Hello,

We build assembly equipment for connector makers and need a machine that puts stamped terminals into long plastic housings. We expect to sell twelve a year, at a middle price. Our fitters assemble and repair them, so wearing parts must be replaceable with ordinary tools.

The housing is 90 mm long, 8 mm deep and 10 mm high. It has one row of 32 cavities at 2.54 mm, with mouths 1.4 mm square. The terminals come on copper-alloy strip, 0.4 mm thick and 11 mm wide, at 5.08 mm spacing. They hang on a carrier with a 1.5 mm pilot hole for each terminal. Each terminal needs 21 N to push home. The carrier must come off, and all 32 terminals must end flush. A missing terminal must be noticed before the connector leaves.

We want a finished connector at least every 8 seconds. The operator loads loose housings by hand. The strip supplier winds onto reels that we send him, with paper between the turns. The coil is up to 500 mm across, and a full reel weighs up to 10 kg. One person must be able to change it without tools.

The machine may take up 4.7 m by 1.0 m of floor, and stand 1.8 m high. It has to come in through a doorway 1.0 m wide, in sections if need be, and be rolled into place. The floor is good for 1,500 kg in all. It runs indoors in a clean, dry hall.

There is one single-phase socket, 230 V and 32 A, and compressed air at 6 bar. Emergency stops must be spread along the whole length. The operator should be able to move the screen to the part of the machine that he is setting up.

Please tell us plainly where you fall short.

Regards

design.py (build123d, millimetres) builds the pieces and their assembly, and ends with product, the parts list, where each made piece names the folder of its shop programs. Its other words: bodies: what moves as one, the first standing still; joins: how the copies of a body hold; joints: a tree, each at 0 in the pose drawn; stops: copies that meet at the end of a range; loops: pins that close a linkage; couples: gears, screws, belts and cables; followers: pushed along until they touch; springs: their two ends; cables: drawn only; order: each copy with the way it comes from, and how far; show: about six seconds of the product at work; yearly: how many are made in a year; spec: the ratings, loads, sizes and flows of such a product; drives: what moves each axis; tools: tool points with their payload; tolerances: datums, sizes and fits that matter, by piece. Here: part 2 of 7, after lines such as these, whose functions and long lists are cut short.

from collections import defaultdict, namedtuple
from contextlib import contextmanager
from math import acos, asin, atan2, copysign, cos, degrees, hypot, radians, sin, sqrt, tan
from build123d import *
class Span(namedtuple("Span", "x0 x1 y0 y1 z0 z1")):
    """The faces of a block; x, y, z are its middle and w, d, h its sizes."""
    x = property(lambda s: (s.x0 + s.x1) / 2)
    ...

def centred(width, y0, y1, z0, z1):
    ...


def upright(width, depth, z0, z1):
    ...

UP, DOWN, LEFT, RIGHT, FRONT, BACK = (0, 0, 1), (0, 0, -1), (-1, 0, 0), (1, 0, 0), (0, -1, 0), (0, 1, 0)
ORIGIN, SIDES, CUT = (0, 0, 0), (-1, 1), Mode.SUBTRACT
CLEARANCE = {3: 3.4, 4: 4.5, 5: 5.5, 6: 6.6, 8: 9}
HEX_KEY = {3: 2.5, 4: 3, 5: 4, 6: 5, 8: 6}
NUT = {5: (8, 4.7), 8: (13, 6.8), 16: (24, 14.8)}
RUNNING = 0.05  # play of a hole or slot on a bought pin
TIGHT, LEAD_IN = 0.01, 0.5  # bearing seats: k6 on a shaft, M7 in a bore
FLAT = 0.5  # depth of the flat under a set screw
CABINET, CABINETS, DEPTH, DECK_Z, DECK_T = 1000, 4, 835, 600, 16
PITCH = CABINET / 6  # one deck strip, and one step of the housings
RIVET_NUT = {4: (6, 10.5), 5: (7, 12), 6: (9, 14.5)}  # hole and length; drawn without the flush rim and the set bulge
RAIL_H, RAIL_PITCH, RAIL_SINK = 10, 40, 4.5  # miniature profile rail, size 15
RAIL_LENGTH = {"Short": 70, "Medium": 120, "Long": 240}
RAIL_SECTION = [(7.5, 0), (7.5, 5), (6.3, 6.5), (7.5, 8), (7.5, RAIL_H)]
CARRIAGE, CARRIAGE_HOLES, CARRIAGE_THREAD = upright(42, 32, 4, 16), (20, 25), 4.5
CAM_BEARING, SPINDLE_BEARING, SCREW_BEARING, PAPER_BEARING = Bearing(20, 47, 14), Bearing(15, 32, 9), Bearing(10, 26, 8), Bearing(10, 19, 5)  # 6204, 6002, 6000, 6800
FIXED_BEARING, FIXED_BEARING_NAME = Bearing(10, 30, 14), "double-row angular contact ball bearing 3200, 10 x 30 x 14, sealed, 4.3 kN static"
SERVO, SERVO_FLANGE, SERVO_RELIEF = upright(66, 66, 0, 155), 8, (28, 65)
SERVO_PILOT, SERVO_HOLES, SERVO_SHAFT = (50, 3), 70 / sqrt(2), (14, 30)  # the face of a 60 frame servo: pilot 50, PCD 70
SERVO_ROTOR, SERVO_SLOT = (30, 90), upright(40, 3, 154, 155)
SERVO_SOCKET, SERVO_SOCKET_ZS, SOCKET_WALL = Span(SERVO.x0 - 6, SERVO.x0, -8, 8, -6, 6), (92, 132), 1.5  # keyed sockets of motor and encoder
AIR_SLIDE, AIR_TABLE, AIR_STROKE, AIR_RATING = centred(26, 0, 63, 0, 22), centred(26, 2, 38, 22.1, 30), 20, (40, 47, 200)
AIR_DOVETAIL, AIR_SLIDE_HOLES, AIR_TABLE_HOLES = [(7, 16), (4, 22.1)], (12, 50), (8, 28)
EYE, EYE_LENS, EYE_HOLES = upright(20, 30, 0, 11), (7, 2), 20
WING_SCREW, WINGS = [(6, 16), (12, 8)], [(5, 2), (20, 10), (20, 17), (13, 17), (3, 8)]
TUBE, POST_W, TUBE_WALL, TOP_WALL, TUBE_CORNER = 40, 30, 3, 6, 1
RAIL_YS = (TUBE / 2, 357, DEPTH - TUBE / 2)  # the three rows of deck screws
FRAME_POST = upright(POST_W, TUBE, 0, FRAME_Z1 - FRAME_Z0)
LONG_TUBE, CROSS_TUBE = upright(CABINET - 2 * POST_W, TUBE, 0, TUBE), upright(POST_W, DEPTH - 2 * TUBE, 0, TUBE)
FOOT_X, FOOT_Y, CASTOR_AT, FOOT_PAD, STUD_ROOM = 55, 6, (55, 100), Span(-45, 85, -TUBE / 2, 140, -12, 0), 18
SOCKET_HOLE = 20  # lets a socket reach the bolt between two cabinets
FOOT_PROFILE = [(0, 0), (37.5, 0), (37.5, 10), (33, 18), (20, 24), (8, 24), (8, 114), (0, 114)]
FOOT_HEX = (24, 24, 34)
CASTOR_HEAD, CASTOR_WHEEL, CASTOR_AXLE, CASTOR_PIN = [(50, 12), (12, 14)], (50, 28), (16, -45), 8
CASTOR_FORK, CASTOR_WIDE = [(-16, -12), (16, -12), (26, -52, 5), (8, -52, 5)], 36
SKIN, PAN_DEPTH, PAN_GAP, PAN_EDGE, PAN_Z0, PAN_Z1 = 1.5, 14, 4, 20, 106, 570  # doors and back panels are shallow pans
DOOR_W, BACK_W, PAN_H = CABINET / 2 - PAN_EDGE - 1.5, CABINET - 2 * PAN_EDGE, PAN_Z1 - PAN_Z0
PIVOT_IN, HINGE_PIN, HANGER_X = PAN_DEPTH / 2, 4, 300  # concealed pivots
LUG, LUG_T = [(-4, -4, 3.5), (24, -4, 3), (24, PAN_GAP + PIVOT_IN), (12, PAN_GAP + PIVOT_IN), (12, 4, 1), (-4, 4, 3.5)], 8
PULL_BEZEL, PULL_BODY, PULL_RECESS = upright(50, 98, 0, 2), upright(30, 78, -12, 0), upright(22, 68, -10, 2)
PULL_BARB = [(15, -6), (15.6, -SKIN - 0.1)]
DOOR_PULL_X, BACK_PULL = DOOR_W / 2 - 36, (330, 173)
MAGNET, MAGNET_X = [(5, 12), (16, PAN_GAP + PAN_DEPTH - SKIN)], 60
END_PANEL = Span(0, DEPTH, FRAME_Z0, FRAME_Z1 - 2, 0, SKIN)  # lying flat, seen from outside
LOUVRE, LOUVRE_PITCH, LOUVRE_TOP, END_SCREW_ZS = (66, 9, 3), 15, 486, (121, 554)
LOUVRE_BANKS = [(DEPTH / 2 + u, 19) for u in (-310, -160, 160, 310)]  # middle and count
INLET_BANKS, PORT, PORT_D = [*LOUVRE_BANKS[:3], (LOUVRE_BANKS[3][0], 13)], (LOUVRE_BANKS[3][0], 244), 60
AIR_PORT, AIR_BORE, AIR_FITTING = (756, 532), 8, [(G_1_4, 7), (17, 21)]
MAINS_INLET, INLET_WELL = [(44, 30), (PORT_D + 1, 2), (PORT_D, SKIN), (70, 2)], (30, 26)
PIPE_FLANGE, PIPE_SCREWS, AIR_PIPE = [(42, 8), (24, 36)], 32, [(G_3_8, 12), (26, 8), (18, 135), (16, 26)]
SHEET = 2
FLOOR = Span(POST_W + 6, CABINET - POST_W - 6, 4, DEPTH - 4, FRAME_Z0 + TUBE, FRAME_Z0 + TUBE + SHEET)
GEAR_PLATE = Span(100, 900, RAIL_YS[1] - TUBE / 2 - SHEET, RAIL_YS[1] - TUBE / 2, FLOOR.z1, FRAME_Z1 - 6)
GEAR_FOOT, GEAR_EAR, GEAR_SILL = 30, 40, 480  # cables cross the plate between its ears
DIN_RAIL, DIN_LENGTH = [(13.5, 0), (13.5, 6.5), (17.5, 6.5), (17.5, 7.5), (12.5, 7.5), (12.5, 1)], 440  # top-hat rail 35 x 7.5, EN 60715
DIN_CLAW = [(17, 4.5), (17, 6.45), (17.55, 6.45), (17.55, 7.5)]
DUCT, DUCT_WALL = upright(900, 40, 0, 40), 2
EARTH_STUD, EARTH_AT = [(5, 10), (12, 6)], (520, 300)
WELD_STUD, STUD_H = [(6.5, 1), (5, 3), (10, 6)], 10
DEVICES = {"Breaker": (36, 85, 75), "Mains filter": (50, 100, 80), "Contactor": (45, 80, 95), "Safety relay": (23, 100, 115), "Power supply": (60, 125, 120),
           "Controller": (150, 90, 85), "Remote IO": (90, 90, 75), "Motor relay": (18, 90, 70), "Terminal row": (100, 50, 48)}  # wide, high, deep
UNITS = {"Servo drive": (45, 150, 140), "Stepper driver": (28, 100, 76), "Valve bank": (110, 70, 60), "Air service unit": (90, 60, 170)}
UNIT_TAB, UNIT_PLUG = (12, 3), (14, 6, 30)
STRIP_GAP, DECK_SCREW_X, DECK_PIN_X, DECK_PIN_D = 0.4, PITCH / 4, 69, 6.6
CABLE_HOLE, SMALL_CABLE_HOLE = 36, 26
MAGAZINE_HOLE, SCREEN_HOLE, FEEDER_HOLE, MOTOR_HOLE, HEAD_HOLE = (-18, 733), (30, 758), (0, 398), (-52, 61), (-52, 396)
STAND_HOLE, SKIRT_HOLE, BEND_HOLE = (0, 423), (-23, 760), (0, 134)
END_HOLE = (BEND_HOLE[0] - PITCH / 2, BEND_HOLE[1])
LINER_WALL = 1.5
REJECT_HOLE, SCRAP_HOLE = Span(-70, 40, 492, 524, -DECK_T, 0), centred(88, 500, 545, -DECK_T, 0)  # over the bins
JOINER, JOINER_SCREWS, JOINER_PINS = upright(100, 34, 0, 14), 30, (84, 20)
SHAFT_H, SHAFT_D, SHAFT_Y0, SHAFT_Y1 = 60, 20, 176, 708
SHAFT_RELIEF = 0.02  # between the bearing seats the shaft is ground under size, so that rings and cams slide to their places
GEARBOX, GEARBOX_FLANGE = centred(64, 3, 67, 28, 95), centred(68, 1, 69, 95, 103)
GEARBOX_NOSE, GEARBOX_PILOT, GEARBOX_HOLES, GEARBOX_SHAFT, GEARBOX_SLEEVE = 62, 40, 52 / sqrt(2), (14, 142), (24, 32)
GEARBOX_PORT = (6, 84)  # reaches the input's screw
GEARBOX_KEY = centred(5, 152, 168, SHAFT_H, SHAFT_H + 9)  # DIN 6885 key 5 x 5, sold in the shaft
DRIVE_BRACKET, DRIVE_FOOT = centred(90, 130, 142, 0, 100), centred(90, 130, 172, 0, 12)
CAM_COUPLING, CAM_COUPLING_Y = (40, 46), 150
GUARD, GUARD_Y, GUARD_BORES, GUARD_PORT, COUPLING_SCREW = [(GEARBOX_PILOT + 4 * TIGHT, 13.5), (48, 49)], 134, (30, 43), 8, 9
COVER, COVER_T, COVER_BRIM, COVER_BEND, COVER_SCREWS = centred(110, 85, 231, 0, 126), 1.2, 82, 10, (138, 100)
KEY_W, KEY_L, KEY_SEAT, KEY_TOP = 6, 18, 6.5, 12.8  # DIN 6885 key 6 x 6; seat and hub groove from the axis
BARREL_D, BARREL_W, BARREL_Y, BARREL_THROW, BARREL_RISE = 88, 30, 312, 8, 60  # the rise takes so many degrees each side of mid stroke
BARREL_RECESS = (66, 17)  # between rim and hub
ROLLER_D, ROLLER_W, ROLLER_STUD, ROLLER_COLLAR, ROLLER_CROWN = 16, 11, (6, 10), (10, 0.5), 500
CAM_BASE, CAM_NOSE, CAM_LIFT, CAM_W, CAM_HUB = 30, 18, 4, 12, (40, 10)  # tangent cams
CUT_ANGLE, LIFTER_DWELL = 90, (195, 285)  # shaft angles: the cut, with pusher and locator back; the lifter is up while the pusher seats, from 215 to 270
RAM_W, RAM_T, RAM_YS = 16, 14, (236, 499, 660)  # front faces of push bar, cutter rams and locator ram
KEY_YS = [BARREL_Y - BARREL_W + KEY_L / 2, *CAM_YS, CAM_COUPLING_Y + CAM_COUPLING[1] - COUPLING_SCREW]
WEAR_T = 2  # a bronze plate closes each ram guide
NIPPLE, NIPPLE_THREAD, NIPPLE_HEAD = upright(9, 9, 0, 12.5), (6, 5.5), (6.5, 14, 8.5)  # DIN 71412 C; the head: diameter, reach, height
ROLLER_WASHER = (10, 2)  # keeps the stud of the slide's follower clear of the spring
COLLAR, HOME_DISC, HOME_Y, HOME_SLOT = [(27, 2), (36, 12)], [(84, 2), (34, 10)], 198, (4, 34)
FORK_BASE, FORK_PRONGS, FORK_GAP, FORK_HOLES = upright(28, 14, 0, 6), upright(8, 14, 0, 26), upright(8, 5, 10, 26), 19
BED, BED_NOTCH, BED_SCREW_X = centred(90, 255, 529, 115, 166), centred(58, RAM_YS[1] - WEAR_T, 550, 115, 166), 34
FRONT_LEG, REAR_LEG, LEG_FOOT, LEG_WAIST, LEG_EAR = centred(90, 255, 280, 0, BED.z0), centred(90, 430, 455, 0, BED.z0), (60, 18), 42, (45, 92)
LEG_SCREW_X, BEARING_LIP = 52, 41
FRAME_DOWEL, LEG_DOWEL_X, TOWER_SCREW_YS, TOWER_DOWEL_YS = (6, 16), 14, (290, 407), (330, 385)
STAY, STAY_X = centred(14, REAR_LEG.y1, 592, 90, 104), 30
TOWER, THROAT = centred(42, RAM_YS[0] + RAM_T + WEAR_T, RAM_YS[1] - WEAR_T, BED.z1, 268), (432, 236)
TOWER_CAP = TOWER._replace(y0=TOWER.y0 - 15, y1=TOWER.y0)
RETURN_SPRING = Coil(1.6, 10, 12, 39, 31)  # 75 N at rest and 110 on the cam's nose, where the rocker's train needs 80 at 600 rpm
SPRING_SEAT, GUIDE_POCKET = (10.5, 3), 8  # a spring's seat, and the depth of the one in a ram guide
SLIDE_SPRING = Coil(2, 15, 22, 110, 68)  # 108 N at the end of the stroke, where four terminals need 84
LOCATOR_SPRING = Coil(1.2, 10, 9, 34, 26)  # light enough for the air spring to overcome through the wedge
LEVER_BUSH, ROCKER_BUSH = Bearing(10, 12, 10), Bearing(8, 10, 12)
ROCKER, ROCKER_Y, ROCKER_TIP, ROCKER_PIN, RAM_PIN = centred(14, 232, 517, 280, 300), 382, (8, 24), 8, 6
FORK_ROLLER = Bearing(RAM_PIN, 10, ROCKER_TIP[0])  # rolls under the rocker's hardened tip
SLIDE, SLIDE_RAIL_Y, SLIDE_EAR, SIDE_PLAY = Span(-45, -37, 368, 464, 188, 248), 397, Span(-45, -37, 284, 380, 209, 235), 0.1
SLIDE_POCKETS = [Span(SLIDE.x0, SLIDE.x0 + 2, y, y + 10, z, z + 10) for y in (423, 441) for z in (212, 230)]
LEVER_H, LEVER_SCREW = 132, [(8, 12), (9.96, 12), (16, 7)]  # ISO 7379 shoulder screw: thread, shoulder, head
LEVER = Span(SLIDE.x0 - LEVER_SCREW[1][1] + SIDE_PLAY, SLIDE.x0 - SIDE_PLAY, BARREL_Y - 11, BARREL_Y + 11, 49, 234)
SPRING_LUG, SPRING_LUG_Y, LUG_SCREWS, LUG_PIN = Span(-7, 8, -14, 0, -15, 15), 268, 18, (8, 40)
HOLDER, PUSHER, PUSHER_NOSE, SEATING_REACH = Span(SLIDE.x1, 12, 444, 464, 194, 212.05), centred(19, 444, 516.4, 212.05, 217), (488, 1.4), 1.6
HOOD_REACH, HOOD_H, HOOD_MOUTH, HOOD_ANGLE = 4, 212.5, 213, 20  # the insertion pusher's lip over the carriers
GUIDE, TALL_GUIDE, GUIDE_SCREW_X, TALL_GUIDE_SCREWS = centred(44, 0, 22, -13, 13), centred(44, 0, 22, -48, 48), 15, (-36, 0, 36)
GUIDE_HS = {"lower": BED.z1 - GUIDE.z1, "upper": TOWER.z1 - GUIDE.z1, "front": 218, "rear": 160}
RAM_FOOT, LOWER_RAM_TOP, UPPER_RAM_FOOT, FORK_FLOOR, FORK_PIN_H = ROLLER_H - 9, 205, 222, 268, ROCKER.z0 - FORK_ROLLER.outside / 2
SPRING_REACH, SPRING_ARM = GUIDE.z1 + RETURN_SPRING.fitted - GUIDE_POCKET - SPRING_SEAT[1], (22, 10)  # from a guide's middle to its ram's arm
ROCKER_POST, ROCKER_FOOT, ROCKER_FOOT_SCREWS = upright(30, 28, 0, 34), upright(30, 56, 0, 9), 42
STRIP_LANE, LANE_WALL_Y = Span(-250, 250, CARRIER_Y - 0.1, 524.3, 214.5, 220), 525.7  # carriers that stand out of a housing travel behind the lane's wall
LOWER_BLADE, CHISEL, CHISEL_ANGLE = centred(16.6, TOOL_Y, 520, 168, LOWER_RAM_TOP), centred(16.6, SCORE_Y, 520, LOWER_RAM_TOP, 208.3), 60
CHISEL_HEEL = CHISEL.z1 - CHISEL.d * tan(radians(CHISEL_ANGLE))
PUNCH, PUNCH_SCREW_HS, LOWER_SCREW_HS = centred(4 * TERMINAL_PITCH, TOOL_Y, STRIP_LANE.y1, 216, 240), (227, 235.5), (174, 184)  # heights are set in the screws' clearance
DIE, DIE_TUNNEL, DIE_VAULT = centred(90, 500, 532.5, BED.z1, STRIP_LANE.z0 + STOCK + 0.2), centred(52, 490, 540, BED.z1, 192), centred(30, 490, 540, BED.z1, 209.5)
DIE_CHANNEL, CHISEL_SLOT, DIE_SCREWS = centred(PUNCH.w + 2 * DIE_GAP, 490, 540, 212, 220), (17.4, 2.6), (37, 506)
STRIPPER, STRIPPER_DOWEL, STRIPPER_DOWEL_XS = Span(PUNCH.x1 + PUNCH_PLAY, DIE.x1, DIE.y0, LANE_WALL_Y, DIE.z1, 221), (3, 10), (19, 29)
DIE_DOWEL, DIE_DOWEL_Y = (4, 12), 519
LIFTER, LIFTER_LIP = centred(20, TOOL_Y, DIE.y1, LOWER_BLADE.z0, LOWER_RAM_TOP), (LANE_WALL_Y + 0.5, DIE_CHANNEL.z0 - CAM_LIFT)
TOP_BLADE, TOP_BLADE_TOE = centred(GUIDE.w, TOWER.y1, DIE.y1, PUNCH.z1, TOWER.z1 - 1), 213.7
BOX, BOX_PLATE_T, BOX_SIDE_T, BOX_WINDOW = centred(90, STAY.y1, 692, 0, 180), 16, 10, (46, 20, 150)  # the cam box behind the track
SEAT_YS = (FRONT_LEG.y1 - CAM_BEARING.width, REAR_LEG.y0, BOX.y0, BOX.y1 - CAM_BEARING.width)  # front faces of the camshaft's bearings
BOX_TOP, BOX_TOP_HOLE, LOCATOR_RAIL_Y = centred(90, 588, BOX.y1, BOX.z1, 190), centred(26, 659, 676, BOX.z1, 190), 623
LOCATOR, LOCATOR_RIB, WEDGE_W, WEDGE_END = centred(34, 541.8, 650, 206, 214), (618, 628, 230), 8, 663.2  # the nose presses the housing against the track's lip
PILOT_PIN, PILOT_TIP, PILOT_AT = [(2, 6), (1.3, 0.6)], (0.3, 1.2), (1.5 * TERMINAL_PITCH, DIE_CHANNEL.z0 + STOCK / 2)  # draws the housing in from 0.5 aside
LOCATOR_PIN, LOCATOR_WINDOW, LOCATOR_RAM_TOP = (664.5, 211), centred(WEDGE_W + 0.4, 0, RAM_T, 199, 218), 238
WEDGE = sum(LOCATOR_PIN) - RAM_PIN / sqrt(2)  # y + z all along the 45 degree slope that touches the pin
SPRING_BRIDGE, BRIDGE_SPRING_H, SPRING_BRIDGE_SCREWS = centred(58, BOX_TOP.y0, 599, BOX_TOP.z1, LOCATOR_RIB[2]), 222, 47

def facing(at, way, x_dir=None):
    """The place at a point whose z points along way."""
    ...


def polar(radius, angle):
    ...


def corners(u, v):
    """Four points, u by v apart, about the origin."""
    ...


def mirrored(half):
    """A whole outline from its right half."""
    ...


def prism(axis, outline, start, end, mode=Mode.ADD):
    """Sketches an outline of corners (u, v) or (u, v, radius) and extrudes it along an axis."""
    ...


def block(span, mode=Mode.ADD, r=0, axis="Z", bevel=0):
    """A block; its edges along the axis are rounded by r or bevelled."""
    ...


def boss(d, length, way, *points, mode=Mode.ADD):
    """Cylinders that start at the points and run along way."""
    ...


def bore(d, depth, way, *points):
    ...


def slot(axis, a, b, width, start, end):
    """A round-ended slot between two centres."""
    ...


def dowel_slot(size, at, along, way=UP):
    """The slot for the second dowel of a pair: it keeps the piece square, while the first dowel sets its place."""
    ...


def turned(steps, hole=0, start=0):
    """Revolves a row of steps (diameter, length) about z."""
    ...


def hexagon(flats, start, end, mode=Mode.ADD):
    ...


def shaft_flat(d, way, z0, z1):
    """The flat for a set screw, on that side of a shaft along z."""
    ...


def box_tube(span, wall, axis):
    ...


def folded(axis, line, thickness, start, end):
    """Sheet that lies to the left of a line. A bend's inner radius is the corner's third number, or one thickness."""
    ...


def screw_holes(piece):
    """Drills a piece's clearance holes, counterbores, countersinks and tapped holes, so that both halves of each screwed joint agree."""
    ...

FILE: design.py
def make_set_screw(d, length):
    with BuildPart() as piece:
        turned([(d, length)], start=-length)
        chamfer(piece.edges().sort_by(Axis.Z)[0], d * 0.12)
        hexagon(d / 2, -d / 2, 0, CUT)
    return piece.part


def make_dowel(d, length):
    with BuildPart() as piece:
        turned([(d, length)])
        chamfer(piece.edges().filter_by(GeomType.CIRCLE), d / 10)
    return piece.part


def make_nut(d):
    flats, high = NUT[d]
    with BuildPart() as piece:
        hexagon(flats, 0, high)
        bore(d, high, UP, ORIGIN)
    return piece.part


# ---- Bought units of several stations


def make_rivet_nut_m4():
    with BuildPart() as piece:
        boss(*RIVET_NUT[4], DOWN, ORIGIN)
        screw_holes("Rivet nut M4")
    return piece.part


def make_rivet_nut_m5():
    with BuildPart() as piece:
        boss(*RIVET_NUT[5], DOWN, ORIGIN)
        screw_holes("Rivet nut M5")
    return piece.part


def make_rivet_nut_m6():
    with BuildPart() as piece:
        boss(*RIVET_NUT[6], DOWN, ORIGIN)
        screw_holes("Rivet nut M6")
    return piece.part


def plain_bush(size):
    turned([(size.outside + 4 * TIGHT, size.width)], size.bore + RUNNING)


def rail_holes(length):
    count = round(length / RAIL_PITCH)
    return [(k - (count - 1) / 2) * RAIL_PITCH for k in range(count)]


def rail_bar(size):
    prism("X", mirrored(RAIL_SECTION), -RAIL_LENGTH[size] / 2, RAIL_LENGTH[size] / 2)


def carriage_block():
    block(CARRIAGE, bevel=1)
    prism("X", mirrored([(u + RUNNING, v + RUNNING * (v == RAIL_H)) for u, v in RAIL_SECTION]), CARRIAGE.x0, CARRIAGE.x1, CUT)


def make_short_rail():
    with BuildPart() as piece:
        rail_bar("Short")
        screw_holes("Short rail")
    return piece.part


def make_short_carriage():
    with BuildPart() as piece:
        carriage_block()
        screw_holes("Short carriage")
    return piece.part


def make_medium_rail():
    with BuildPart() as piece:
        rail_bar("Medium")
        screw_holes("Medium rail")
    return piece.part


def make_medium_carriage():
    with BuildPart() as piece:
        carriage_block()
        screw_holes("Medium carriage")
    return piece.part


def make_long_rail():
    with BuildPart() as piece:
        rail_bar("Long")
        screw_holes("Long rail")
    return piece.part


def make_long_carriage():
    with BuildPart() as piece:
        carriage_block()
        screw_holes("Long carriage")
    return piece.part


def bearing_seat(size, way, mouth, depth=None):
    d = size.outside - TIGHT
    bore(d, depth or size.width, way, mouth)
    with Locations(facing(mouth, way)):
        Cone(d / 2 + LEAD_IN, d / 2 - LEAD_IN, 2 * LEAD_IN, align=(Align.CENTER, Align.CENTER, Align.MIN), mode=CUT)


def bearing_ring(size, outer):
    parting = size.bore + 0.32 * (size.outside - size.bore)
    turned([(size.outside if outer else parting, size.width)], parting + 2 * RUNNING if outer else size.bore)


def make_cam_bearing_outer_ring():
    with BuildPart() as piece:
        bearing_ring(CAM_BEARING, outer=True)
    return piece.part


def make_cam_bearing_inner_ring():
    with BuildPart() as piece:
        bearing_ring(CAM_BEARING, outer=False)
    return piece.part


def make_spindle_bearing_outer_ring():
    with BuildPart() as piece:
        bearing_ring(SPINDLE_BEARING, outer=True)
    return piece.part


def make_spindle_bearing_inner_ring():
    with BuildPart() as piece:
        bearing_ring(SPINDLE_BEARING, outer=False)
    return piece.part


def make_screw_bearing_outer_ring():
    with BuildPart() as piece:
        bearing_ring(SCREW_BEARING, outer=True)
    return piece.part


def make_screw_bearing_inner_ring():
    with BuildPart() as piece:
        bearing_ring(SCREW_BEARING, outer=False)
    return piece.part


def make_fixed_bearing_outer_ring():
    with BuildPart() as piece:
        bearing_ring(FIXED_BEARING, outer=True)
    return piece.part


def make_fixed_bearing_inner_ring():
    with BuildPart() as piece:
        bearing_ring(FIXED_BEARING, outer=False)
    return piece.part


def make_paper_bearing_outer_ring():
    with BuildPart() as piece:
        bearing_ring(PAPER_BEARING, outer=True)
    return piece.part


def make_paper_bearing_inner_ring():
    with BuildPart() as piece:
        bearing_ring(PAPER_BEARING, outer=False)
    return piece.part


def make_servo_stator():
    with BuildPart() as piece:
        block(SERVO, bevel=1.5)
        with Locations(*[(x, y, SERVO_FLANGE) for x, y in corners(SERVO.w, SERVO.d)]):
            Box(SERVO_RELIEF[0], *SERVO_RELIEF, align=(Align.CENTER, Align.CENTER, Align.MIN), mode=CUT)
        block(SERVO_SLOT, CUT)
        boss(SERVO_PILOT[0] - RUNNING, SERVO_PILOT[1], DOWN, ORIGIN)
        bore(SERVO_SHAFT[0] + RUNNING, SERVO_FLANGE + SERVO_PILOT[1], DOWN, (0, 0, SERVO_FLANGE))
        bore(SERVO_ROTOR[0] + 1, SERVO_ROTOR[1] + 0.2, UP, (0, 0, SERVO_FLANGE - 0.1))
        for z in SERVO_SOCKET_ZS:
            socket = SERVO_SOCKET._replace(z0=z + SERVO_SOCKET.z0, z1=z + SERVO_SOCKET.z1)
            block(socket, axis="X", bevel=1)
            block(Span(socket.x0, socket.x1 - 1, socket.y0 + SOCKET_WALL, socket.y1 - SOCKET_WALL, socket.z0 + SOCKET_WALL, socket.z1 - SOCKET_WALL), CUT)
            block(socket._replace(y0=-1, y1=1, z0=socket.z1 - SOCKET_WALL - 1))
        screw_holes("Servo stator")
    return piece.part


def make_servo_rotor():
    with BuildPart() as piece:
        turned([(SERVO_SHAFT[0], SERVO_SHAFT[1] + SERVO_FLANGE), SERVO_ROTOR], start=-SERVO_SHAFT[1])
        shaft_flat(SERVO_SHAFT[0], RIGHT, -SERVO_SHAFT[1], -SERVO_FLANGE)
    return piece.part


def make_air_slide_body():
    with BuildPart() as piece:
        block(AIR_SLIDE, axis="Y", bevel=1.5)
        prism("Y", mirrored([(u + 0.1, v - RUNNING) for u, v in AIR_DOVETAIL]), AIR_TABLE.y0, AIR_TABLE.y1 + AIR_STROKE, CUT)
        screw_holes("Air slide body")
    return piece.part


def make_air_slide_table():
    with BuildPart() as piece:
        block(AIR_TABLE)
        prism("Y", mirrored(AIR_DOVETAIL), AIR_TABLE.y0, AIR_TABLE.y1)
        screw_holes("Air slide table")
    return piece.part


def sensor_case():
    block(EYE, bevel=2)
    boss(*EYE_LENS, FRONT, (0, EYE.y0, EYE.z))


def make_photo_sensor():
    with BuildPart() as piece:
        sensor_case()
        screw_holes("Photo sensor")
    return piece.part


def make_laser_sensor():
    with BuildPart() as piece:
        sensor_case()
        screw_holes("Laser sensor")
    return piece.part


def make_wing_screw():
    with BuildPart() as piece:
        turned(WING_SCREW, start=-WING_SCREW[0][1])
        prism("Y", mirrored(WINGS), -1.5, 1.5)
    return piece.part


# ---- Cabinet; its datum is the floor under its left front corner


def make_frame_post():
    with BuildPart() as piece:
        box_tube(FRAME_POST, TUBE_WALL, "Z")
        bore(CLEARANCE[8], TUBE_WALL, RIGHT, (FRAME_POST.x0, 0, FRAME_POST.z))
        bore(SOCKET_HOLE, TUBE_WALL, LEFT, (FRAME_POST.x1, 0, FRAME_POST.z))
        screw_holes("Frame post")
    return piece.part


def make_top_tube():
    with BuildPart() as piece:
        box_tube(LONG_TUBE, TOP_WALL, "X")
        screw_holes("Top tube")
    return piece.part


def make_bottom_tube():
    with BuildPart() as piece:
        box_tube(LONG_TUBE, TUBE_WALL, "X")
        bore(STUD_ROOM, TUBE_WALL, UP, *[(side * (CABINET / 2 - FOOT_X), FOOT_Y, 0) for side in SIDES])
        screw_holes("Bottom tube")
    return piece.part


def make_cross_tube():
    with BuildPart() as piece:
        box_tube(CROSS_TUBE, TUBE_WALL, "Y")
        screw_holes("Cross tube")
    return piece.part


def make_foot_pad():
    with BuildPart() as piece:
        block(FOOT_PAD, r=3)
        screw_holes("Foot pad")
    return piece.part


def make_levelling_foot():
    with BuildPart() as piece:
        with BuildSketch(Plane.XZ):
            Polygon(*FOOT_PROFILE, align=None)
        revolve(axis=Axis.Z)
        hexagon(*FOOT_HEX)
    return piece.part


def make_castor_fork():
    with BuildPart() as piece:
        prism("X", CASTOR_FORK, -CASTOR_WIDE / 2, CASTOR_WIDE / 2)
        block(upright(CASTOR_WHEEL[1] + 1, 2 * CASTOR_WHEEL[0], 2 * CASTOR_AXLE[1], 0), CUT)
        turned(CASTOR_HEAD, start=-CASTOR_HEAD[0][1])
        boss(CASTOR_PIN, CASTOR_WIDE, RIGHT, (-CASTOR_WIDE / 2, *CASTOR_AXLE))
    return piece.part


def make_castor_wheel():
    with BuildPart() as piece:
        boss(*CASTOR_WHEEL, RIGHT, (-CASTOR_WHEEL[1] / 2, *CASTOR_AXLE))
        bore(CASTOR_PIN + 0.1, CASTOR_WIDE, RIGHT, (-CASTOR_WIDE / 2, *CASTOR_AXLE))
    return piece.part


def pan(width):
    """The face lies on y = 0 and the four rims point to +y."""
    for axis, long, wide in (("Z", width, PAN_H), ("X", PAN_H, width)):
        line = [(-long / 2, PAN_DEPTH), (-long / 2, 0), (long / 2, 0), (long / 2, PAN_DEPTH)]
        folded(axis, line if axis == "Z" else [(v, u) for u, v in reversed(line)], SKIN, -wide / 2 + 3 * SKIN, wide / 2 - 3 * SKIN)


def pull_window(x, z, wide, high):
    block(Span(x - wide / 2 - 0.1, x + wide / 2 + 0.1, 0, SKIN, z - high / 2 - 0.1, z + high / 2 + 0.1), CUT)


def make_hinge_lug():
    with BuildPart() as piece:
        prism("Z", LUG, -LUG_T / 2, LUG_T / 2)
        bore(HINGE_PIN, LUG_T, UP, (0, 0, -LUG_T / 2))
    return piece.part


def make_door():
    with BuildPart() as piece:
        pan(DOOR_W)
        pull_window(DOOR_PULL_X, 0, PULL_BODY.w, PULL_BODY.d)
        bore(HINGE_PIN + 0.2, PAN_H, UP, (PIVOT_IN - DOOR_W / 2, PIVOT_IN, -PAN_H / 2))
    return piece.part


def make_back_panel():
    with BuildPart() as piece:
        pan(BACK_W)
        for side in SIDES:
            pull_window(side * BACK_PULL[0], BACK_PULL[1], PULL_BODY.d, PULL_BODY.w)
            bore(HINGE_PIN + 0.2, SKIN, DOWN, (side * HANGER_X, PIVOT_IN, PAN_H / 2))
    return piece.part


def make_recessed_pull():
    with BuildPart() as piece:
        block(PULL_BEZEL, r=2)
        block(PULL_BODY)
        prism("Y", mirrored(PULL_BARB), PULL_BODY.y0 / 2, PULL_BODY.y1 / 2)
        block(PULL_RECESS, CUT)
    return piece.part


def make_door_magnet():
    with BuildPart() as piece:
        turned(MAGNET, start=-MAGNET[0][1])
    return piece.part


def louvred_panel(banks):
    long, wide, high = LOUVRE
    block(END_PANEL)
    places = [(x, LOUVRE_TOP - k * LOUVRE_PITCH) for x, count in banks for k in range(count)]
    for level, mode in ((SKIN, Mode.ADD), (0, CUT)):
        with Locations(*[(x - long / 2, y - wide / 2, level) for x, y in places]):
            add(louvre_hood(), mode=mode)


def louvre_hood():
    long, wide, high = LOUVRE
    with BuildPart(mode=Mode.PRIVATE) as hood:
        prism("X", [(0, 0), (wide, 0), (0, high)], 0, long)
        prism("Y", [(0, 0), (long, 0), (long - high, high), (high, high)], 0, wide, Mode.INTERSECT)
    return hood.part


def make_inlet_end_panel():
    with BuildPart() as piece:
        louvred_panel(INLET_BANKS)
        bore(PORT_D, SKIN, UP, (*PORT, 0))
        screw_holes("Inlet end panel")
    return piece.part


def make_far_end_panel():
    with BuildPart() as piece:
        louvred_panel(LOUVRE_BANKS)
        bore(AIR_FITTING[1][0] + 1, SKIN, UP, (*AIR_PORT, 0))
        screw_holes("Far end panel")
    return piece.part


def make_mains_inlet():
    with BuildPart() as piece:
        turned(MAINS_INLET, start=-MAINS_INLET[0][1] - MAINS_INLET[1][1])
        bore(*INLET_WELL, DOWN, (0, 0, SKIN + MAINS_INLET[3][1]))
    return piece.part


def make_pipe_flange():
    with BuildPart() as piece:
        turned(PIPE_FLANGE, AIR_BORE)
        screw_holes("Pipe flange")
    return piece.part


def make_air_inlet_pipe():
    with BuildPart() as piece:
        turned(AIR_PIPE, AIR_BORE, -AIR_PIPE[0][1])
    return piece.part


def make_air_fitting():
    with BuildPart() as piece:
        turned(AIR_FITTING, AIR_BORE, -AIR_FITTING[0][1])
    return piece.part


# ---- Inside the cabinets


def make_cabinet_floor():
    with BuildPart() as piece:
        block(FLOOR, r=3)
        screw_holes("Cabinet floor")
    return piece.part


def make_gear_plate():
    with BuildPart() as piece:
        folded("X", [(GEAR_PLATE.y1 - GEAR_FOOT, GEAR_PLATE.z0), (GEAR_PLATE.y1, GEAR_PLATE.z0), (GEAR_PLATE.y1, GEAR_PLATE.z1)], SHEET, GEAR_PLATE.x0, GEAR_PLATE.x1)
        block(GEAR_PLATE._replace(x0=GEAR_PLATE.x0 + GEAR_EAR, x1=GEAR_PLATE.x1 - GEAR_EAR, z0=GEAR_SILL, z1=DECK_Z), CUT, r=10, axis="Y")
        screw_holes("Gear plate")
    return piece.part


def make_device_rail():
    with BuildPart() as piece:
        prism("X", mirrored(DIN_RAIL), -DIN_LENGTH / 2, DIN_LENGTH / 2)
        screw_holes("Device rail")
    return piece.part


def make_earth_stud():
    with BuildPart() as piece:
        turned(EARTH_STUD, start=-EARTH_STUD[0][1])
    return piece.part


def make_weld_stud():
    with BuildPart() as piece:
        turned(WELD_STUD)
    return piece.part


def make_cable_duct():
    with BuildPart() as piece:
        block(DUCT)
        block(upright(DUCT.w, DUCT.d - 2 * DUCT_WALL, DUCT_WALL, DUCT.z1), CUT)
        screw_holes("Cable duct")
    return piece.part


def rail_device(name):
    """A stepped case with its claw on the rail and a terminal shoulder above and below."""
    wide, high, deep = DEVICES[name]
    prism("X", mirrored([(high / 2, DIN_CLAW[0][1]), (high / 2, deep * 0.7), (high / 4, deep * 0.7), (high / 4, deep)]), -wide / 2, wide / 2)
    prism("X", mirrored(DIN_CLAW), -wide / 2, wide / 2, CUT)


def make_breaker():
    with BuildPart() as piece:
        rail_device("Breaker")
    return piece.part


def make_mains_filter():
    with BuildPart() as piece:
        rail_device("Mains filter")
    return piece.part


def make_contactor():
    with BuildPart() as piece:
        rail_device("Contactor")
    return piece.part


def make_safety_relay():
    with BuildPart() as piece:
        rail_device("Safety relay")
    return piece.part


def make_power_supply():
    with BuildPart() as piece:
        rail_device("Power supply")
    return piece.part


def make_controller():
    with BuildPart() as piece:
        rail_device("Controller")
    return piece.part


def make_remote_io():
    with BuildPart() as piece:
        rail_device("Remote IO")
    return piece.part


def make_motor_relay():
    with BuildPart() as piece:
        rail_device("Motor relay")
    return piece.part


def make_terminal_row():
    with BuildPart() as piece:
        rail_device("Terminal row")
    return piece.part


def tabbed_unit(name):
    """A case with a screw tab at each end and a plain plug on top."""
    wide, high, deep = UNITS[name]
    block(upright(wide, high, 0, deep), bevel=2)
    block(upright(wide - 4, high + 2 * UNIT_TAB[0], 0, UNIT_TAB[1]))
    block(Span(-UNIT_PLUG[0] * 5 / 6, UNIT_PLUG[0] / 6, high / 2, high / 2 + UNIT_PLUG[1], (deep - UNIT_PLUG[2]) / 2, (deep + UNIT_PLUG[2]) / 2))


def make_servo_drive():
    with BuildPart() as piece:
        tabbed_unit("Servo drive")
        screw_holes("Servo drive")
    return piece.part


def make_stepper_driver():
    with BuildPart() as piece:
        tabbed_unit("Stepper driver")
        screw_holes("Stepper driver")
    return piece.part


def make_valve_bank():
    with BuildPart() as piece:
        tabbed_unit("Valve bank")
        screw_holes("Valve bank")
    return piece.part


def make_air_service_unit():
    with BuildPart() as piece:
        tabbed_unit("Air service unit")
        screw_holes("Air service unit")
    return piece.part


# ---- Deck; a strip's origin is the middle of its top front edge


def deck_strip(*cable_holes, pitches=1):
    half = (pitches * PITCH - STRIP_GAP) / 2
    block(Span(-half, half, 0, DEPTH, -DECK_T, 0))
    bore(DECK_PIN_D, DECK_T, DOWN, *[(side * (DECK_PIN_X + (pitches - 1) * PITCH / 2), RAIL_YS[1], 0) for side in SIDES])
    for x, y in cable_holes:
        bore(CABLE_HOLE, DECK_T, DOWN, (x, y, 0))


def make_plain_deck_strip():
    with BuildPart() as piece:
        deck_strip()
        screw_holes("Plain deck strip")
    return piece.part


def make_magazine_deck_strip():
    with BuildPart() as piece:
        deck_strip(MAGAZINE_HOLE)
        screw_holes("Magazine deck strip")
    return piece.part


def make_post_deck_strip():
    with BuildPart() as piece:
        deck_strip(SCREEN_HOLE)
        screw_holes("Post deck strip")
    return piece.part


def make_feeder_deck_strip():
    with BuildPart() as piece:
        deck_strip(FEEDER_HOLE)
        screw_holes("Feeder deck strip")
    return piece.part


def make_head_deck_strip():
    with BuildPart() as piece:
        deck_strip(MOTOR_HOLE)
        bore(SMALL_CABLE_HOLE, DECK_T, DOWN, (*HEAD_HOLE, 0))
        screw_holes("Head deck strip")
    return piece.part


def make_stand_deck_strip():
    with BuildPart() as piece:
        deck_strip(STAND_HOLE)
        screw_holes("Stand deck strip")
    return piece.part


def make_skirt_deck_strip():
    with BuildPart() as piece:
        deck_strip(SKIRT_HOLE)
        screw_holes("Skirt deck strip")
    return piece.part


def make_bender_deck_strip():
    with BuildPart() as piece:
        deck_strip(BEND_HOLE)
        block(SCRAP_HOLE, CUT, r=9)
        screw_holes("Bender deck strip")
    return piece.part


def make_chute_deck_strip():
    with BuildPart() as piece:
        deck_strip()
        block(REJECT_HOLE, CUT, r=9)
        screw_holes("Chute deck strip")
    return piece.part


def make_end_deck_strip():
    with BuildPart() as piece:
        deck_strip(END_HOLE, pitches=2)
        block(SCRAP_HOLE._replace(x0=SCRAP_HOLE.x0 - PITCH / 2, x1=SCRAP_HOLE.x1 - PITCH / 2), CUT, r=9)
        screw_holes("End deck strip")
    return piece.part


def hole_liner(d):
    turned([(d + 2 * LINER_WALL, LINER_WALL), (d + 4 * TIGHT, DECK_T)], d - 2 * LINER_WALL, -LINER_WALL)  # its barbed ribs are left off


def make_hole_liner():
    with BuildPart() as piece:
        hole_liner(CABLE_HOLE)
    return piece.part


def make_small_hole_liner():
    with BuildPart() as piece:
        hole_liner(SMALL_CABLE_HOLE)
    return piece.part


def make_joining_plate():
    with BuildPart() as piece:
        block(JOINER, bevel=2)
        bore(DECK_PIN_D, JOINER.h, UP, *[(u, v, 0) for u, v in corners(*JOINER_PINS)])
        screw_holes("Joining plate")
    return piece.part


# ---- Cam head; its datum is the deck's front edge under the camshaft


def make_gearbox_case():
    with BuildPart() as piece:
        block(GEARBOX, bevel=1)
        block(GEARBOX_FLANGE, bevel=3)
        boss(GEARBOX_NOSE, DRIVE_BRACKET.y0 - GEARBOX.y1, BACK, (0, GEARBOX.y1, SHAFT_H))
        boss(GEARBOX_PILOT - RUNNING, SERVO_PILOT[1], BACK, (0, DRIVE_BRACKET.y0, SHAFT_H))
        bore(GEARBOX_SHAFT[0] + RUNNING, GEARBOX_SHAFT[1], BACK, (0, GEARBOX.y - GEARBOX_SHAFT[0] / 2 - 0.1, SHAFT_H))
        bore(SERVO_PILOT[0], SERVO_PILOT[1] + 0.2, DOWN, (0, GEARBOX.y, GEARBOX_FLANGE.z1))
        bore(GEARBOX_SLEEVE[0] + RUNNING, GEARBOX_FLANGE.z1 - SHAFT_H, DOWN, (0, GEARBOX.y, GEARBOX_FLANGE.z1))
        bore(GEARBOX_PORT[0], GEARBOX.x1, RIGHT, (0, GEARBOX.y, GEARBOX_PORT[1]))
        screw_holes("Gearbox case")
    return piece.part


def make_gearbox_input():
    with BuildPart() as piece:
        boss(*GEARBOX_SLEEVE, UP, (0, GEARBOX.y, SHAFT_H + GEARBOX_SHAFT[0] / 2 + 0.5))
        bore(*SERVO_SHAFT, DOWN, (0, GEARBOX.y, GEARBOX_FLANGE.z1))
        screw_holes("Gearbox input")
    return piece.part


def make_gearbox_output():
    with BuildPart() as piece:
        boss(*GEARBOX_SHAFT, BACK, (0, GEARBOX.y - GEARBOX_SHAFT[0] / 2, SHAFT_H))
        block(GEARBOX_KEY, r=2)
    return piece.part


def make_gearbox_bracket():
    with BuildPart() as piece:
        block(DRIVE_BRACKET)
        block(DRIVE_FOOT)
        bore(GEARBOX_PILOT, DRIVE_BRACKET.d, BACK, (0, DRIVE_BRACKET.y0, SHAFT_H))
        screw_holes("Gearbox bracket")
    return piece.part


def make_cam_coupling():
    with BuildPart() as piece:
        turned([CAM_COUPLING], GEARBOX_SHAFT[0])
        bore(SHAFT_D, CAM_COUPLING[1], UP, (0, 0, SHAFT_Y0 - CAM_COUPLING_Y))
        block(centred(KEY_W, -KEY_TOP, 0, SHAFT_Y0 - CAM_COUPLING_Y, CAM_COUPLING[1]), CUT)
        block(centred(GEARBOX_KEY.w, -GEARBOX_KEY.h - 0.3, 0, 0, CAM_COUPLING[1]), CUT)
        screw_holes("Cam coupling")
    return piece.part


def make_coupling_guard():
    with BuildPart() as piece:
        turned(GUARD, GUARD_BORES[0])
        bore(GUARD_BORES[1], GUARD[1][1], UP, (0, 0, CAM_COUPLING_Y - GUARD_Y - 0.5))
        bore(GUARD_PORT, GUARD[1][0], FRONT, *[(0, 0, CAM_COUPLING_Y - GUARD_Y + u) for u in (COUPLING_SCREW, CAM_COUPLING[1] - COUPLING_SCREW)])
    return piece.part


def make_drive_cover():
    with BuildPart() as piece:
        half = [(COVER_BRIM, COVER_T), (COVER.x1, COVER_T), (COVER.x1, COVER.z1, COVER_BEND)]
        folded("Y", mirrored(half), COVER_T, COVER.y0, COVER.y1)
        screw_holes("Drive cover")
    return piece.part


def keyed_bore(y0, y1):
    bore(SHAFT_D, y1 - y0, BACK, (0, y0, 0))
    block(centred(KEY_W, y0, y1, 0, KEY_TOP), CUT)


def make_camshaft():
    with BuildPart() as piece:
        boss(SHAFT_D - SHAFT_RELIEF, SHAFT_Y1 - SHAFT_Y0, BACK, (0, SHAFT_Y0, 0))
        chamfer(piece.edges().filter_by(GeomType.CIRCLE), LEAD_IN)
        boss(SHAFT_D + TIGHT, CAM_BEARING.width, BACK, *[(0, y, 0) for y in SEAT_YS])
        block(centred(SHAFT_D, HOME_Y + HOME_DISC[0][1], HOME_Y + HOME_DISC[0][1] + HOME_DISC[1][1], SHAFT_D / 2 - FLAT, SHAFT_D), CUT)
        for y in KEY_YS:
            slot("Z", (0, y - (KEY_L - KEY_W) / 2), (0, y + (KEY_L - KEY_W) / 2), KEY_W - 2 * TIGHT, KEY_SEAT, SHAFT_D)  # P9
    return piece.part


def make_cam_key():
    with BuildPart() as piece:
        with BuildSketch():
            SlotOverall(KEY_L, KEY_W, rotation=90)
        extrude(amount=KEY_W)
    return piece.part


def roller_path(radius, angle):
    """A point on the axis of the lever's roller, seen from the barrel cam at a shaft angle: a harmonic rise between two dwells."""
    part = max(-1, min(1, degrees(asin(sin(radians(angle)))) / BARREL_RISE))
    x, z = polar(radius, 180 + angle)
    return Vector(x, BARREL_THROW * sin(radians(90 * part)), z)


def roller_contact(radius, angle):
    centre = roller_path(radius, angle)
    outward, onward = roller_path(radius + 1, angle) - centre, roller_path(radius, angle + 0.1) - roller_path(radius, angle - 0.1)
    return centre + outward.cross(onward).normalized() * ROLLER_D / 2


def make_barrel_cam():
    """The end of its rim is the envelope of a radial roller, which bears on it over its whole width."""
    with BuildPart() as piece:
        boss(BARREL_D, BARREL_W + 1, FRONT, (0, 1, 0))
        with BuildLine(mode=Mode.PRIVATE):
            rims = [Spline(*[roller_contact(radius, angle) for angle in range(0, 360, 5)], periodic=True) for radius in (BARREL_RECESS[0] / 2 - 1, BARREL_D / 2 + 1)]
        add(Solid.extrude(Face.make_surface_from_curves(*[rim.edge() for rim in rims]), (0, BARREL_W, 0)), mode=CUT)
        bore(BARREL_RECESS[0], BARREL_W, BACK, (0, -BARREL_RECESS[1], 0))
        boss(CAM_HUB[0], BARREL_W, FRONT, ORIGIN)
        keyed_bore(-BARREL_W, 0)
        screw_holes("Barrel cam")
    return piece.part

def tangent_cam(first, last):
    """A disc cam that holds its ram up from one shaft angle to another."""
    reach, top = CAM_BASE + CAM_LIFT - CAM_NOSE, CAM_BASE + CAM_LIFT
    flank, middle, half = degrees(acos((CAM_BASE - CAM_NOSE) / reach)), 90 + (first + last) / 2, (last - first) / 2
    with BuildSketch(Plane.XZ) as sketch:
        with BuildLine():
            ThreePointArc(*[polar(CAM_BASE, middle + turn) for turn in (half + flank, 180, -half - flank)])
            for side in SIDES:
                nose = middle + side * half
                arc = [Vector(polar(reach, nose)) + Vector(polar(CAM_NOSE, nose + side * flank * part)) for part in (1, 0.5, 0)]
                Line(polar(CAM_BASE, nose + side * flank), arc[0])
                ThreePointArc(*arc)
            if half:
                ThreePointArc(*[polar(top, middle + turn) for turn in (-half, 0, half)])
        make_face()
    extrude(sketch.sketch, amount=CAM_W, dir=BACK)
    boss(*CAM_HUB, FRONT, ORIGIN)
    keyed_bore(-CAM_HUB[1], CAM_W)


def make_disc_cam():
    with BuildPart() as piece:
        tangent_cam(CUT_ANGLE, CUT_ANGLE)
        screw_holes("Disc cam")
    return piece.part


def make_lifter_cam():
    with BuildPart() as piece:
        tangent_cam(*LIFTER_DWELL)
        screw_holes("Lifter cam")
    return piece.part


def make_cam_follower():
    with BuildPart() as piece:
        turned([ROLLER_STUD, ROLLER_COLLAR, (ROLLER_D, ROLLER_W)], start=-ROLLER_STUD[1])
    return piece.part


def make_follower_washer():
    with BuildPart() as piece:
        turned([ROLLER_WASHER], ROLLER_STUD[0] + 0.2)
    return piece.part


def make_crowned_follower():
    with BuildPart() as piece:
        low, high = ROLLER_COLLAR[1], ROLLER_COLLAR[1] + ROLLER_W
        with BuildSketch(Plane.XZ):
            with BuildLine():
                rim = ROLLER_D / 2 - ROLLER_W ** 2 / (8 * ROLLER_CROWN)
                ThreePointArc((rim, low), (ROLLER_D / 2, (low + high) / 2), (rim, high))
                Polyline((rim, high), (0, high), (0, low), (rim, low))
            make_face()
        revolve(axis=Axis.Z)
        turned([ROLLER_STUD, ROLLER_COLLAR], start=-ROLLER_STUD[1])
    return piece.part


def make_shaft_collar():
    with BuildPart() as piece:
        turned(COLLAR, SHAFT_D)
        screw_holes("Shaft collar")
    return piece.part


def make_home_disc():
    with BuildPart() as piece:
        turned(HOME_DISC, SHAFT_D)
        slot("Z", (0, HOME_SLOT[1]), (0, HOME_DISC[0][0]), HOME_SLOT[0], 0, HOME_DISC[0][1])
        screw_holes("Home disc")
    return piece.part


def make_home_sensor():
    with BuildPart() as piece:
        block(FORK_BASE)
        block(FORK_PRONGS)
        block(FORK_GAP, CUT)
        screw_holes("Home sensor")
    return piece.part


def camshaft_bore(y, way, through):
    bearing_seat(CAM_BEARING, way, (0, y, SHAFT_H))
    bore(BEARING_LIP, through, way, (0, y, SHAFT_H))


def make_front_leg():
    with BuildPart() as piece:
        prism("Y", mirrored([(LEG_FOOT[0], 0), LEG_FOOT, (LEG_WAIST, LEG_FOOT[1], 3.5), (LEG_WAIST, BED.z0)]), FRONT_LEG.y0, FRONT_LEG.y1)
        camshaft_bore(FRONT_LEG.y1, FRONT, FRONT_LEG.d)
        dowel_slot(FRAME_DOWEL, (LEG_DOWEL_X, FRONT_LEG.y, 0), RIGHT)
        screw_holes("Front leg")
    return piece.part


def make_rear_leg():
    with BuildPart() as piece:
        prism("Y", mirrored([(LEG_FOOT[0], 0), LEG_FOOT, (LEG_WAIST - 6, LEG_FOOT[1], 4.5), (LEG_WAIST - 6, LEG_EAR[1], 4.5), LEG_EAR, (LEG_EAR[0], BED.z0)]), REAR_LEG.y0, REAR_LEG.y1)
        camshaft_bore(REAR_LEG.y0, BACK, REAR_LEG.d)
        dowel_slot(FRAME_DOWEL, (LEG_DOWEL_X, REAR_LEG.y, 0), RIGHT)
        screw_holes("Rear leg")
    return piece.part


def make_side_stay():
    with BuildPart() as piece:
        block(STAY)
        screw_holes("Side stay")
    return piece.part


def make_head_bed():
    with BuildPart() as piece:
        block(BED, bevel=3)
        block(BED_NOTCH, CUT, r=6.5)
        dowel_slot(DIE_DOWEL, (DIE_SCREWS[0], DIE_DOWEL_Y, BED.z1), RIGHT, DOWN)
        screw_holes("Head bed")
    return piece.part


def make_head_tower():
    with BuildPart() as piece:
        prism("X", [(TOWER.y0, TOWER.z0), (THROAT[0], TOWER.z0), (*THROAT, 8.5), (TOWER.y1, THROAT[1]), (TOWER.y1, TOWER.z1), (TOWER.y0, TOWER.z1)], TOWER.x0, TOWER.x1)
        dowel_slot(FRAME_DOWEL, (0, TOWER_DOWEL_YS[1], TOWER.z0), BACK)
        screw_holes("Head tower")
    return piece.part


def make_tower_cap():
    """Closes the front of a seating head, which has no push bar."""
    with BuildPart() as piece:
        block(TOWER_CAP)
        screw_holes("Tower cap")
    return piece.part


def make_insertion_slide():
    with BuildPart() as piece:
        prism("X", [(SLIDE.y0, SLIDE.z0), (SLIDE.y1, SLIDE.z0), (SLIDE.y1, SLIDE.z1), (SLIDE.y0, SLIDE.z1), (SLIDE.y0, SLIDE_EAR.z1, 6.5), (SLIDE_EAR.y0, SLIDE_EAR.z1, 6),
                    (SLIDE_EAR.y0, SLIDE_EAR.z0, 6), (SLIDE.y0, SLIDE_EAR.z0, 6.5)], SLIDE.x0, SLIDE.x1)
        for pocket in SLIDE_POCKETS:
            block(pocket, CUT, r=2.2, axis="X")
        screw_holes("Insertion slide")
    return piece.part


def make_cam_lever():
    with BuildPart() as piece:
        block(LEVER, r=4, axis="X")
        bore(LEVER_BUSH.outside, LEVER.w, RIGHT, (LEVER.x0, BARREL_Y, LEVER_H))
        screw_holes("Cam lever")
    return piece.part


def make_lever_bush():
    with BuildPart() as piece:
        plain_bush(LEVER_BUSH)
    return piece.part


def make_lever_screw():
    with BuildPart() as piece:
        turned(LEVER_SCREW, start=-LEVER_SCREW[0][1])
        hexagon(HEX_KEY[6], LEVER_SCREW[1][1] + LEVER_SCREW[2][1] / 2, LEVER_SCREW[1][1] + LEVER_SCREW[2][1], CUT)
    return piece.part


def make_spring_lug():
    with BuildPart() as piece:
        block(SPRING_LUG, axis="Y", bevel=1)
        bore(LUG_PIN[0], SPRING_LUG.d, FRONT, ORIGIN)
        screw_holes("Spring lug")
    return piece.part


def coil(spring):
    turned([(spring.outer, spring.fitted)], spring.outer - 2 * spring.wire)


def make_slide_spring():
    with BuildPart() as piece:
        coil(SLIDE_SPRING)
    return piece.part


def make_pusher_holder():
    with BuildPart() as piece:
        block(HOLDER)
        screw_holes("Pusher holder")
    return piece.part


def pusher_blade(tip):
    root, thick = PUSHER_NOSE
    block(PUSHER._replace(y1=root))
    block(PUSHER._replace(y1=tip, z1=PUSHER.z0 + thick))


def make_insertion_pusher():
    """Its hood slides over the cropped carriers and holds them flat on the die's floor all the way to the housing."""
    with BuildPart() as piece:
        pusher_blade(PUSHER.y1)
        tip, top, lead = PUSHER.y1 + HOOD_REACH, PUSHER.z0 + PUSHER_NOSE[1], (HOOD_MOUTH - HOOD_H) / tan(radians(HOOD_ANGLE))
        prism("X", [(PUSHER.y1, HOOD_H), (tip - lead, HOOD_H), (tip, HOOD_MOUTH), (tip, top), (PUSHER.y1, top)], PUSHER.x0, PUSHER.x1)
        screw_holes("Insertion pusher")
    return piece.part


def make_seating_pusher():
    with BuildPart() as piece:
        pusher_blade(PUSHER.y1 + SEATING_REACH)
        screw_holes("Seating pusher")
    return piece.part


def ram_bar(z0, z1):
    block(centred(RAM_W - RUNNING, RUNNING / 2, RAM_T - RUNNING / 2, z0, z1))


def sprung_ram(tip, seat, heel, side):
    """A ram with an arm for its return spring: low on the right (side 1), or high on the left."""
    edge, reach = side * (RAM_W - RUNNING) / 2, side * SPRING_ARM[0]
    prism("Y", [(-edge, heel), (edge, heel), (reach, seat - side * SPRING_ARM[1]), (reach, seat), (edge, seat, 1.6), (edge, tip), (-edge, tip)], RUNNING / 2, RAM_T - RUNNING / 2)
    bore(*SPRING_SEAT, (0, 0, -side), (side * GUIDE_SCREW_X, RAM_T / 2, seat))


def ram_fork():
    block(centred(ROCKER_TIP[0] + 2 * SIDE_PLAY, 0, RAM_T, FORK_FLOOR, ROCKER.z1 + RAM_W), CUT, r=2.2, axis="Y")
    bore(RAM_PIN, RAM_W, RIGHT, (-RAM_W / 2, RAM_T / 2, FORK_PIN_H))


def make_ram_guide():
    with BuildPart() as piece:
        block(GUIDE)
        block(centred(RAM_W, 0, RAM_T, GUIDE.z0, GUIDE.z1), CUT)
        bore(SPRING_SEAT[0], GUIDE_POCKET, UP, (GUIDE_SCREW_X, RAM_T / 2, GUIDE.z0))
        screw_holes("Ram guide")
    return piece.part


def make_push_bar_guide():
    with BuildPart() as piece:
        block(TALL_GUIDE)
        block(centred(RAM_W, 0, RAM_T, TALL_GUIDE.z0, TALL_GUIDE.z1), CUT)
        screw_holes("Push bar guide")
    return piece.part


def make_wear_plate():
    with BuildPart() as piece:
        block(GUIDE._replace(y0=-WEAR_T, y1=0))
        screw_holes("Wear plate")
    return piece.part


def make_long_wear_plate():
    with BuildPart() as piece:
        block(TALL_GUIDE._replace(y0=-WEAR_T, y1=0))
        screw_holes("Long wear plate")
    return piece.part


def make_grease_nipple():
    with BuildPart() as piece:
        block(NIPPLE, bevel=1)
        boss(*NIPPLE_THREAD, DOWN, ORIGIN)
        boss(*NIPPLE_HEAD[:2], RIGHT, (0, 0, NIPPLE_HEAD[2]))
    return piece.part


def make_push_bar():
    with BuildPart() as piece:
        ram_bar(RAM_FOOT, ROCKER.z1)
        ram_fork()
        screw_holes("Push bar")
    return piece.part


def make_upper_ram():
    with BuildPart() as piece:
        sprung_ram(UPPER_RAM_FOOT, GUIDE_HS["upper"] + SPRING_REACH, ROCKER.z1, -1)
        ram_fork()
        screw_holes("Upper ram")
    return piece.part


def make_lower_ram():
    with BuildPart() as piece:
        sprung_ram(LOWER_RAM_TOP, GUIDE_HS["lower"] - SPRING_REACH, RAM_FOOT, 1)
        screw_holes("Lower ram")
    return piece.part


def make_return_spring():
    with BuildPart() as piece:
        coil(RETURN_SPRING)
    return piece.part


def make_rocker():
    with BuildPart() as piece:
        block(ROCKER, r=5, axis="X")
        for y0, y1 in ((ROCKER.y0, ROCKER.y0 + ROCKER_TIP[1]), (ROCKER.y1 - ROCKER_TIP[1], ROCKER.y1)):
            block(ROCKER._replace(x0=ROCKER_TIP[0] / 2, y0=y0, y1=y1), CUT)
            block(ROCKER._replace(x1=-ROCKER_TIP[0] / 2, y0=y0, y1=y1), CUT)
        bore(ROCKER_BUSH.outside, ROCKER.w, RIGHT, (ROCKER.x0, ROCKER_Y, ROCKER.z))
    return piece.part


def make_rocker_bush():
    with BuildPart() as piece:
        plain_bush(ROCKER_BUSH)
    return piece.part


def make_fork_roller():
    with BuildPart() as piece:
        turned([(FORK_ROLLER.outside, FORK_ROLLER.width)], FORK_ROLLER.bore + RUNNING)
    return piece.part


def make_rocker_post():
    with BuildPart() as piece:
        block(ROCKER_POST)
        block(upright(ROCKER.w + 2 * SIDE_PLAY, ROCKER_POST.d, ROCKER_FOOT.z1, ROCKER_POST.z1), CUT)
        block(ROCKER_FOOT)
        bore(ROCKER_PIN, ROCKER_POST.w, RIGHT, (ROCKER_POST.x0, 0, ROCKER.z - TOWER.z1))
        screw_holes("Rocker post")
    return piece.part


def make_lower_blade():
    """Rises through the die and scores the necks against the face of the punch."""
    with BuildPart() as piece:
        prism("X", [(LOWER_BLADE.y0, LOWER_BLADE.z0), (CHISEL.y1, LOWER_BLADE.z0), (CHISEL.y1, CHISEL_HEEL), (CHISEL.y0, CHISEL.z1), (CHISEL.y0, CHISEL.z0), (LOWER_BLADE.y0, CHISEL.z0)], CHISEL.x0, CHISEL.x1)
        screw_holes("Lower blade")
    return piece.part


def make_cutting_punch():
    """Shears both carriers through a pilot hole, with 580 N, on the edges of the die's channel, and lays the pieces on its floor."""
    with BuildPart() as piece:
        block(PUNCH)
        screw_holes("Cutting punch")
    return piece.part


def die_body(span):
    block(span)
    for room in (DIE_TUNNEL, DIE_VAULT, DIE_CHANNEL):
        block(room, CUT)


def make_die_block():
    with BuildPart() as piece:
        die_body(DIE)
        block(STRIP_LANE, CUT)
        block(DIE_CHANNEL._replace(x1=DIE.x1, y0=LANE_WALL_Y), CUT)  # the carriers' way out
        slot("Z", *[(side * CHISEL_SLOT[0] / 2, CHISEL.y) for side in SIDES], CHISEL_SLOT[1], DIE_VAULT.z1, DIE_CHANNEL.z0)
        screw_holes("Die block")
    return piece.part


def make_stripper():
    """One on each side of the punch: it roofs the strip's lane, guides the punch into the die and strips the cut end off it."""
    with BuildPart() as piece:
        block(STRIPPER)
        screw_holes("Stripper")
    return piece.part


def make_seating_block():
    with BuildPart() as piece:
        die_body(DIE._replace(y1=LANE_WALL_Y))
        screw_holes("Seating block")
    return piece.part


def make_carrier_lifter():
    """Raises a drooping carrier to the height of the seating pusher."""
    with BuildPart() as piece:
        block(LIFTER)
        block(LIFTER._replace(y0=LIFTER_LIP[0], z1=LIFTER_LIP[1]))
        screw_holes("Carrier lifter")
    return piece.part


def make_top_blade():
    """Keeps the carriers from riding up over the seating pusher."""
    with BuildPart() as piece:
        block(TOP_BLADE)
        block(TOP_BLADE._replace(y0=LIFTER_LIP[0], z0=TOP_BLADE_TOE))
        screw_holes("Top blade")
    return piece.part


def make_cam_box_plate():
    with BuildPart() as piece:
        block(centred(BOX.w, 0, BOX_PLATE_T, 0, BOX.h))
        camshaft_bore(0, BACK, BOX_PLATE_T)
        dowel_slot(FRAME_DOWEL, (LEG_DOWEL_X, BOX_PLATE_T / 2, 0), RIGHT)
        screw_holes("Cam box plate")
    return piece.part


def make_cam_box_side():
    with BuildPart() as piece:
        block(upright(BOX_SIDE_T, BOX.d - 2 * BOX_PLATE_T, 0, BOX.h))
        block(upright(BOX_SIDE_T, *BOX_WINDOW), CUT, r=7, axis="X")
        screw_holes("Cam box side")
    return piece.part


def make_cam_box_top():
    with BuildPart() as piece:
        block(BOX_TOP)
        block(BOX_TOP_HOLE, CUT, r=3.5)
        screw_holes("Cam box top")
    return piece.part


def make_housing_locator():
    """Pilots and clamps the housing while the pusher works: the ram's pin drives it forward by the wedge at its tail."""
    with BuildPart() as piece:
        front, back, top = LOCATOR_RIB
        prism("X", [(LOCATOR.y0, LOCATOR.z0), (WEDGE_END, LOCATOR.z0), (WEDGE_END, WEDGE - WEDGE_END), (WEDGE - LOCATOR.z1, LOCATOR.z1), (back, LOCATOR.z1), (back, top), (front, top),
                    (front, LOCATOR.z1), (LOCATOR.y0, LOCATOR.z1)], LOCATOR.x0, LOCATOR.x1)
        prism("Z", mirrored([(LOCATOR.x1, LOCATOR.y0, 2), (LOCATOR.x1, LOCATOR.y1), (WEDGE_W / 2, LOCATOR.y1, 4.5), (WEDGE_W / 2, WEDGE_END)]), LOCATOR.z0, top, Mode.INTERSECT)
        bore(*SPRING_SEAT, BACK, (0, front, BRIDGE_SPRING_H))
        screw_holes("Housing locator")
    return piece.part


def make_pilot_pin():
    with BuildPart() as piece:
        turned([(PILOT_PIN[0][0] + TIGHT, PILOT_PIN[0][1]), PILOT_PIN[1]], start=-PILOT_PIN[0][1])
        with Locations((0, 0, PILOT_PIN[1][1])):
            Cone(PILOT_PIN[1][0] / 2, PILOT_TIP[0] / 2, PILOT_TIP[1], align=(Align.CENTER, Align.CENTER, Align.MIN))
    return piece.part


def make_spring_bridge():
    with BuildPart() as piece:
        block(SPRING_BRIDGE)
        block(centred(LOCATOR.w + 2, SPRING_BRIDGE.y0, SPRING_BRIDGE.y1, 0, LOCATOR.z1 + 1), CUT, r=2.2, axis="Y")
        bore(SPRING_SEAT[0], LOCATOR_SPRING.fitted, FRONT, (0, LOCATOR_RIB[0] + SPRING_SEAT[1], BRIDGE_SPRING_H))
        screw_holes("Spring bridge")
    return piece.part


def make_locator_spring():
    with BuildPart() as piece:
        coil(LOCATOR_SPRING)
    return piece.part


def make_locator_ram():
    with BuildPart() as piece:
        ram_bar(RAM_FOOT, LOCATOR_RAM_TOP)
        block(LOCATOR_WINDOW, CUT, r=2.2, axis="Y")
        bore(RAM_PIN, RAM_W, RIGHT, (-RAM_W / 2, LOCATOR_PIN[0] - RAM_YS[2], LOCATOR_PIN[1]))
        screw_holes("Locator ram")
    return piece.part
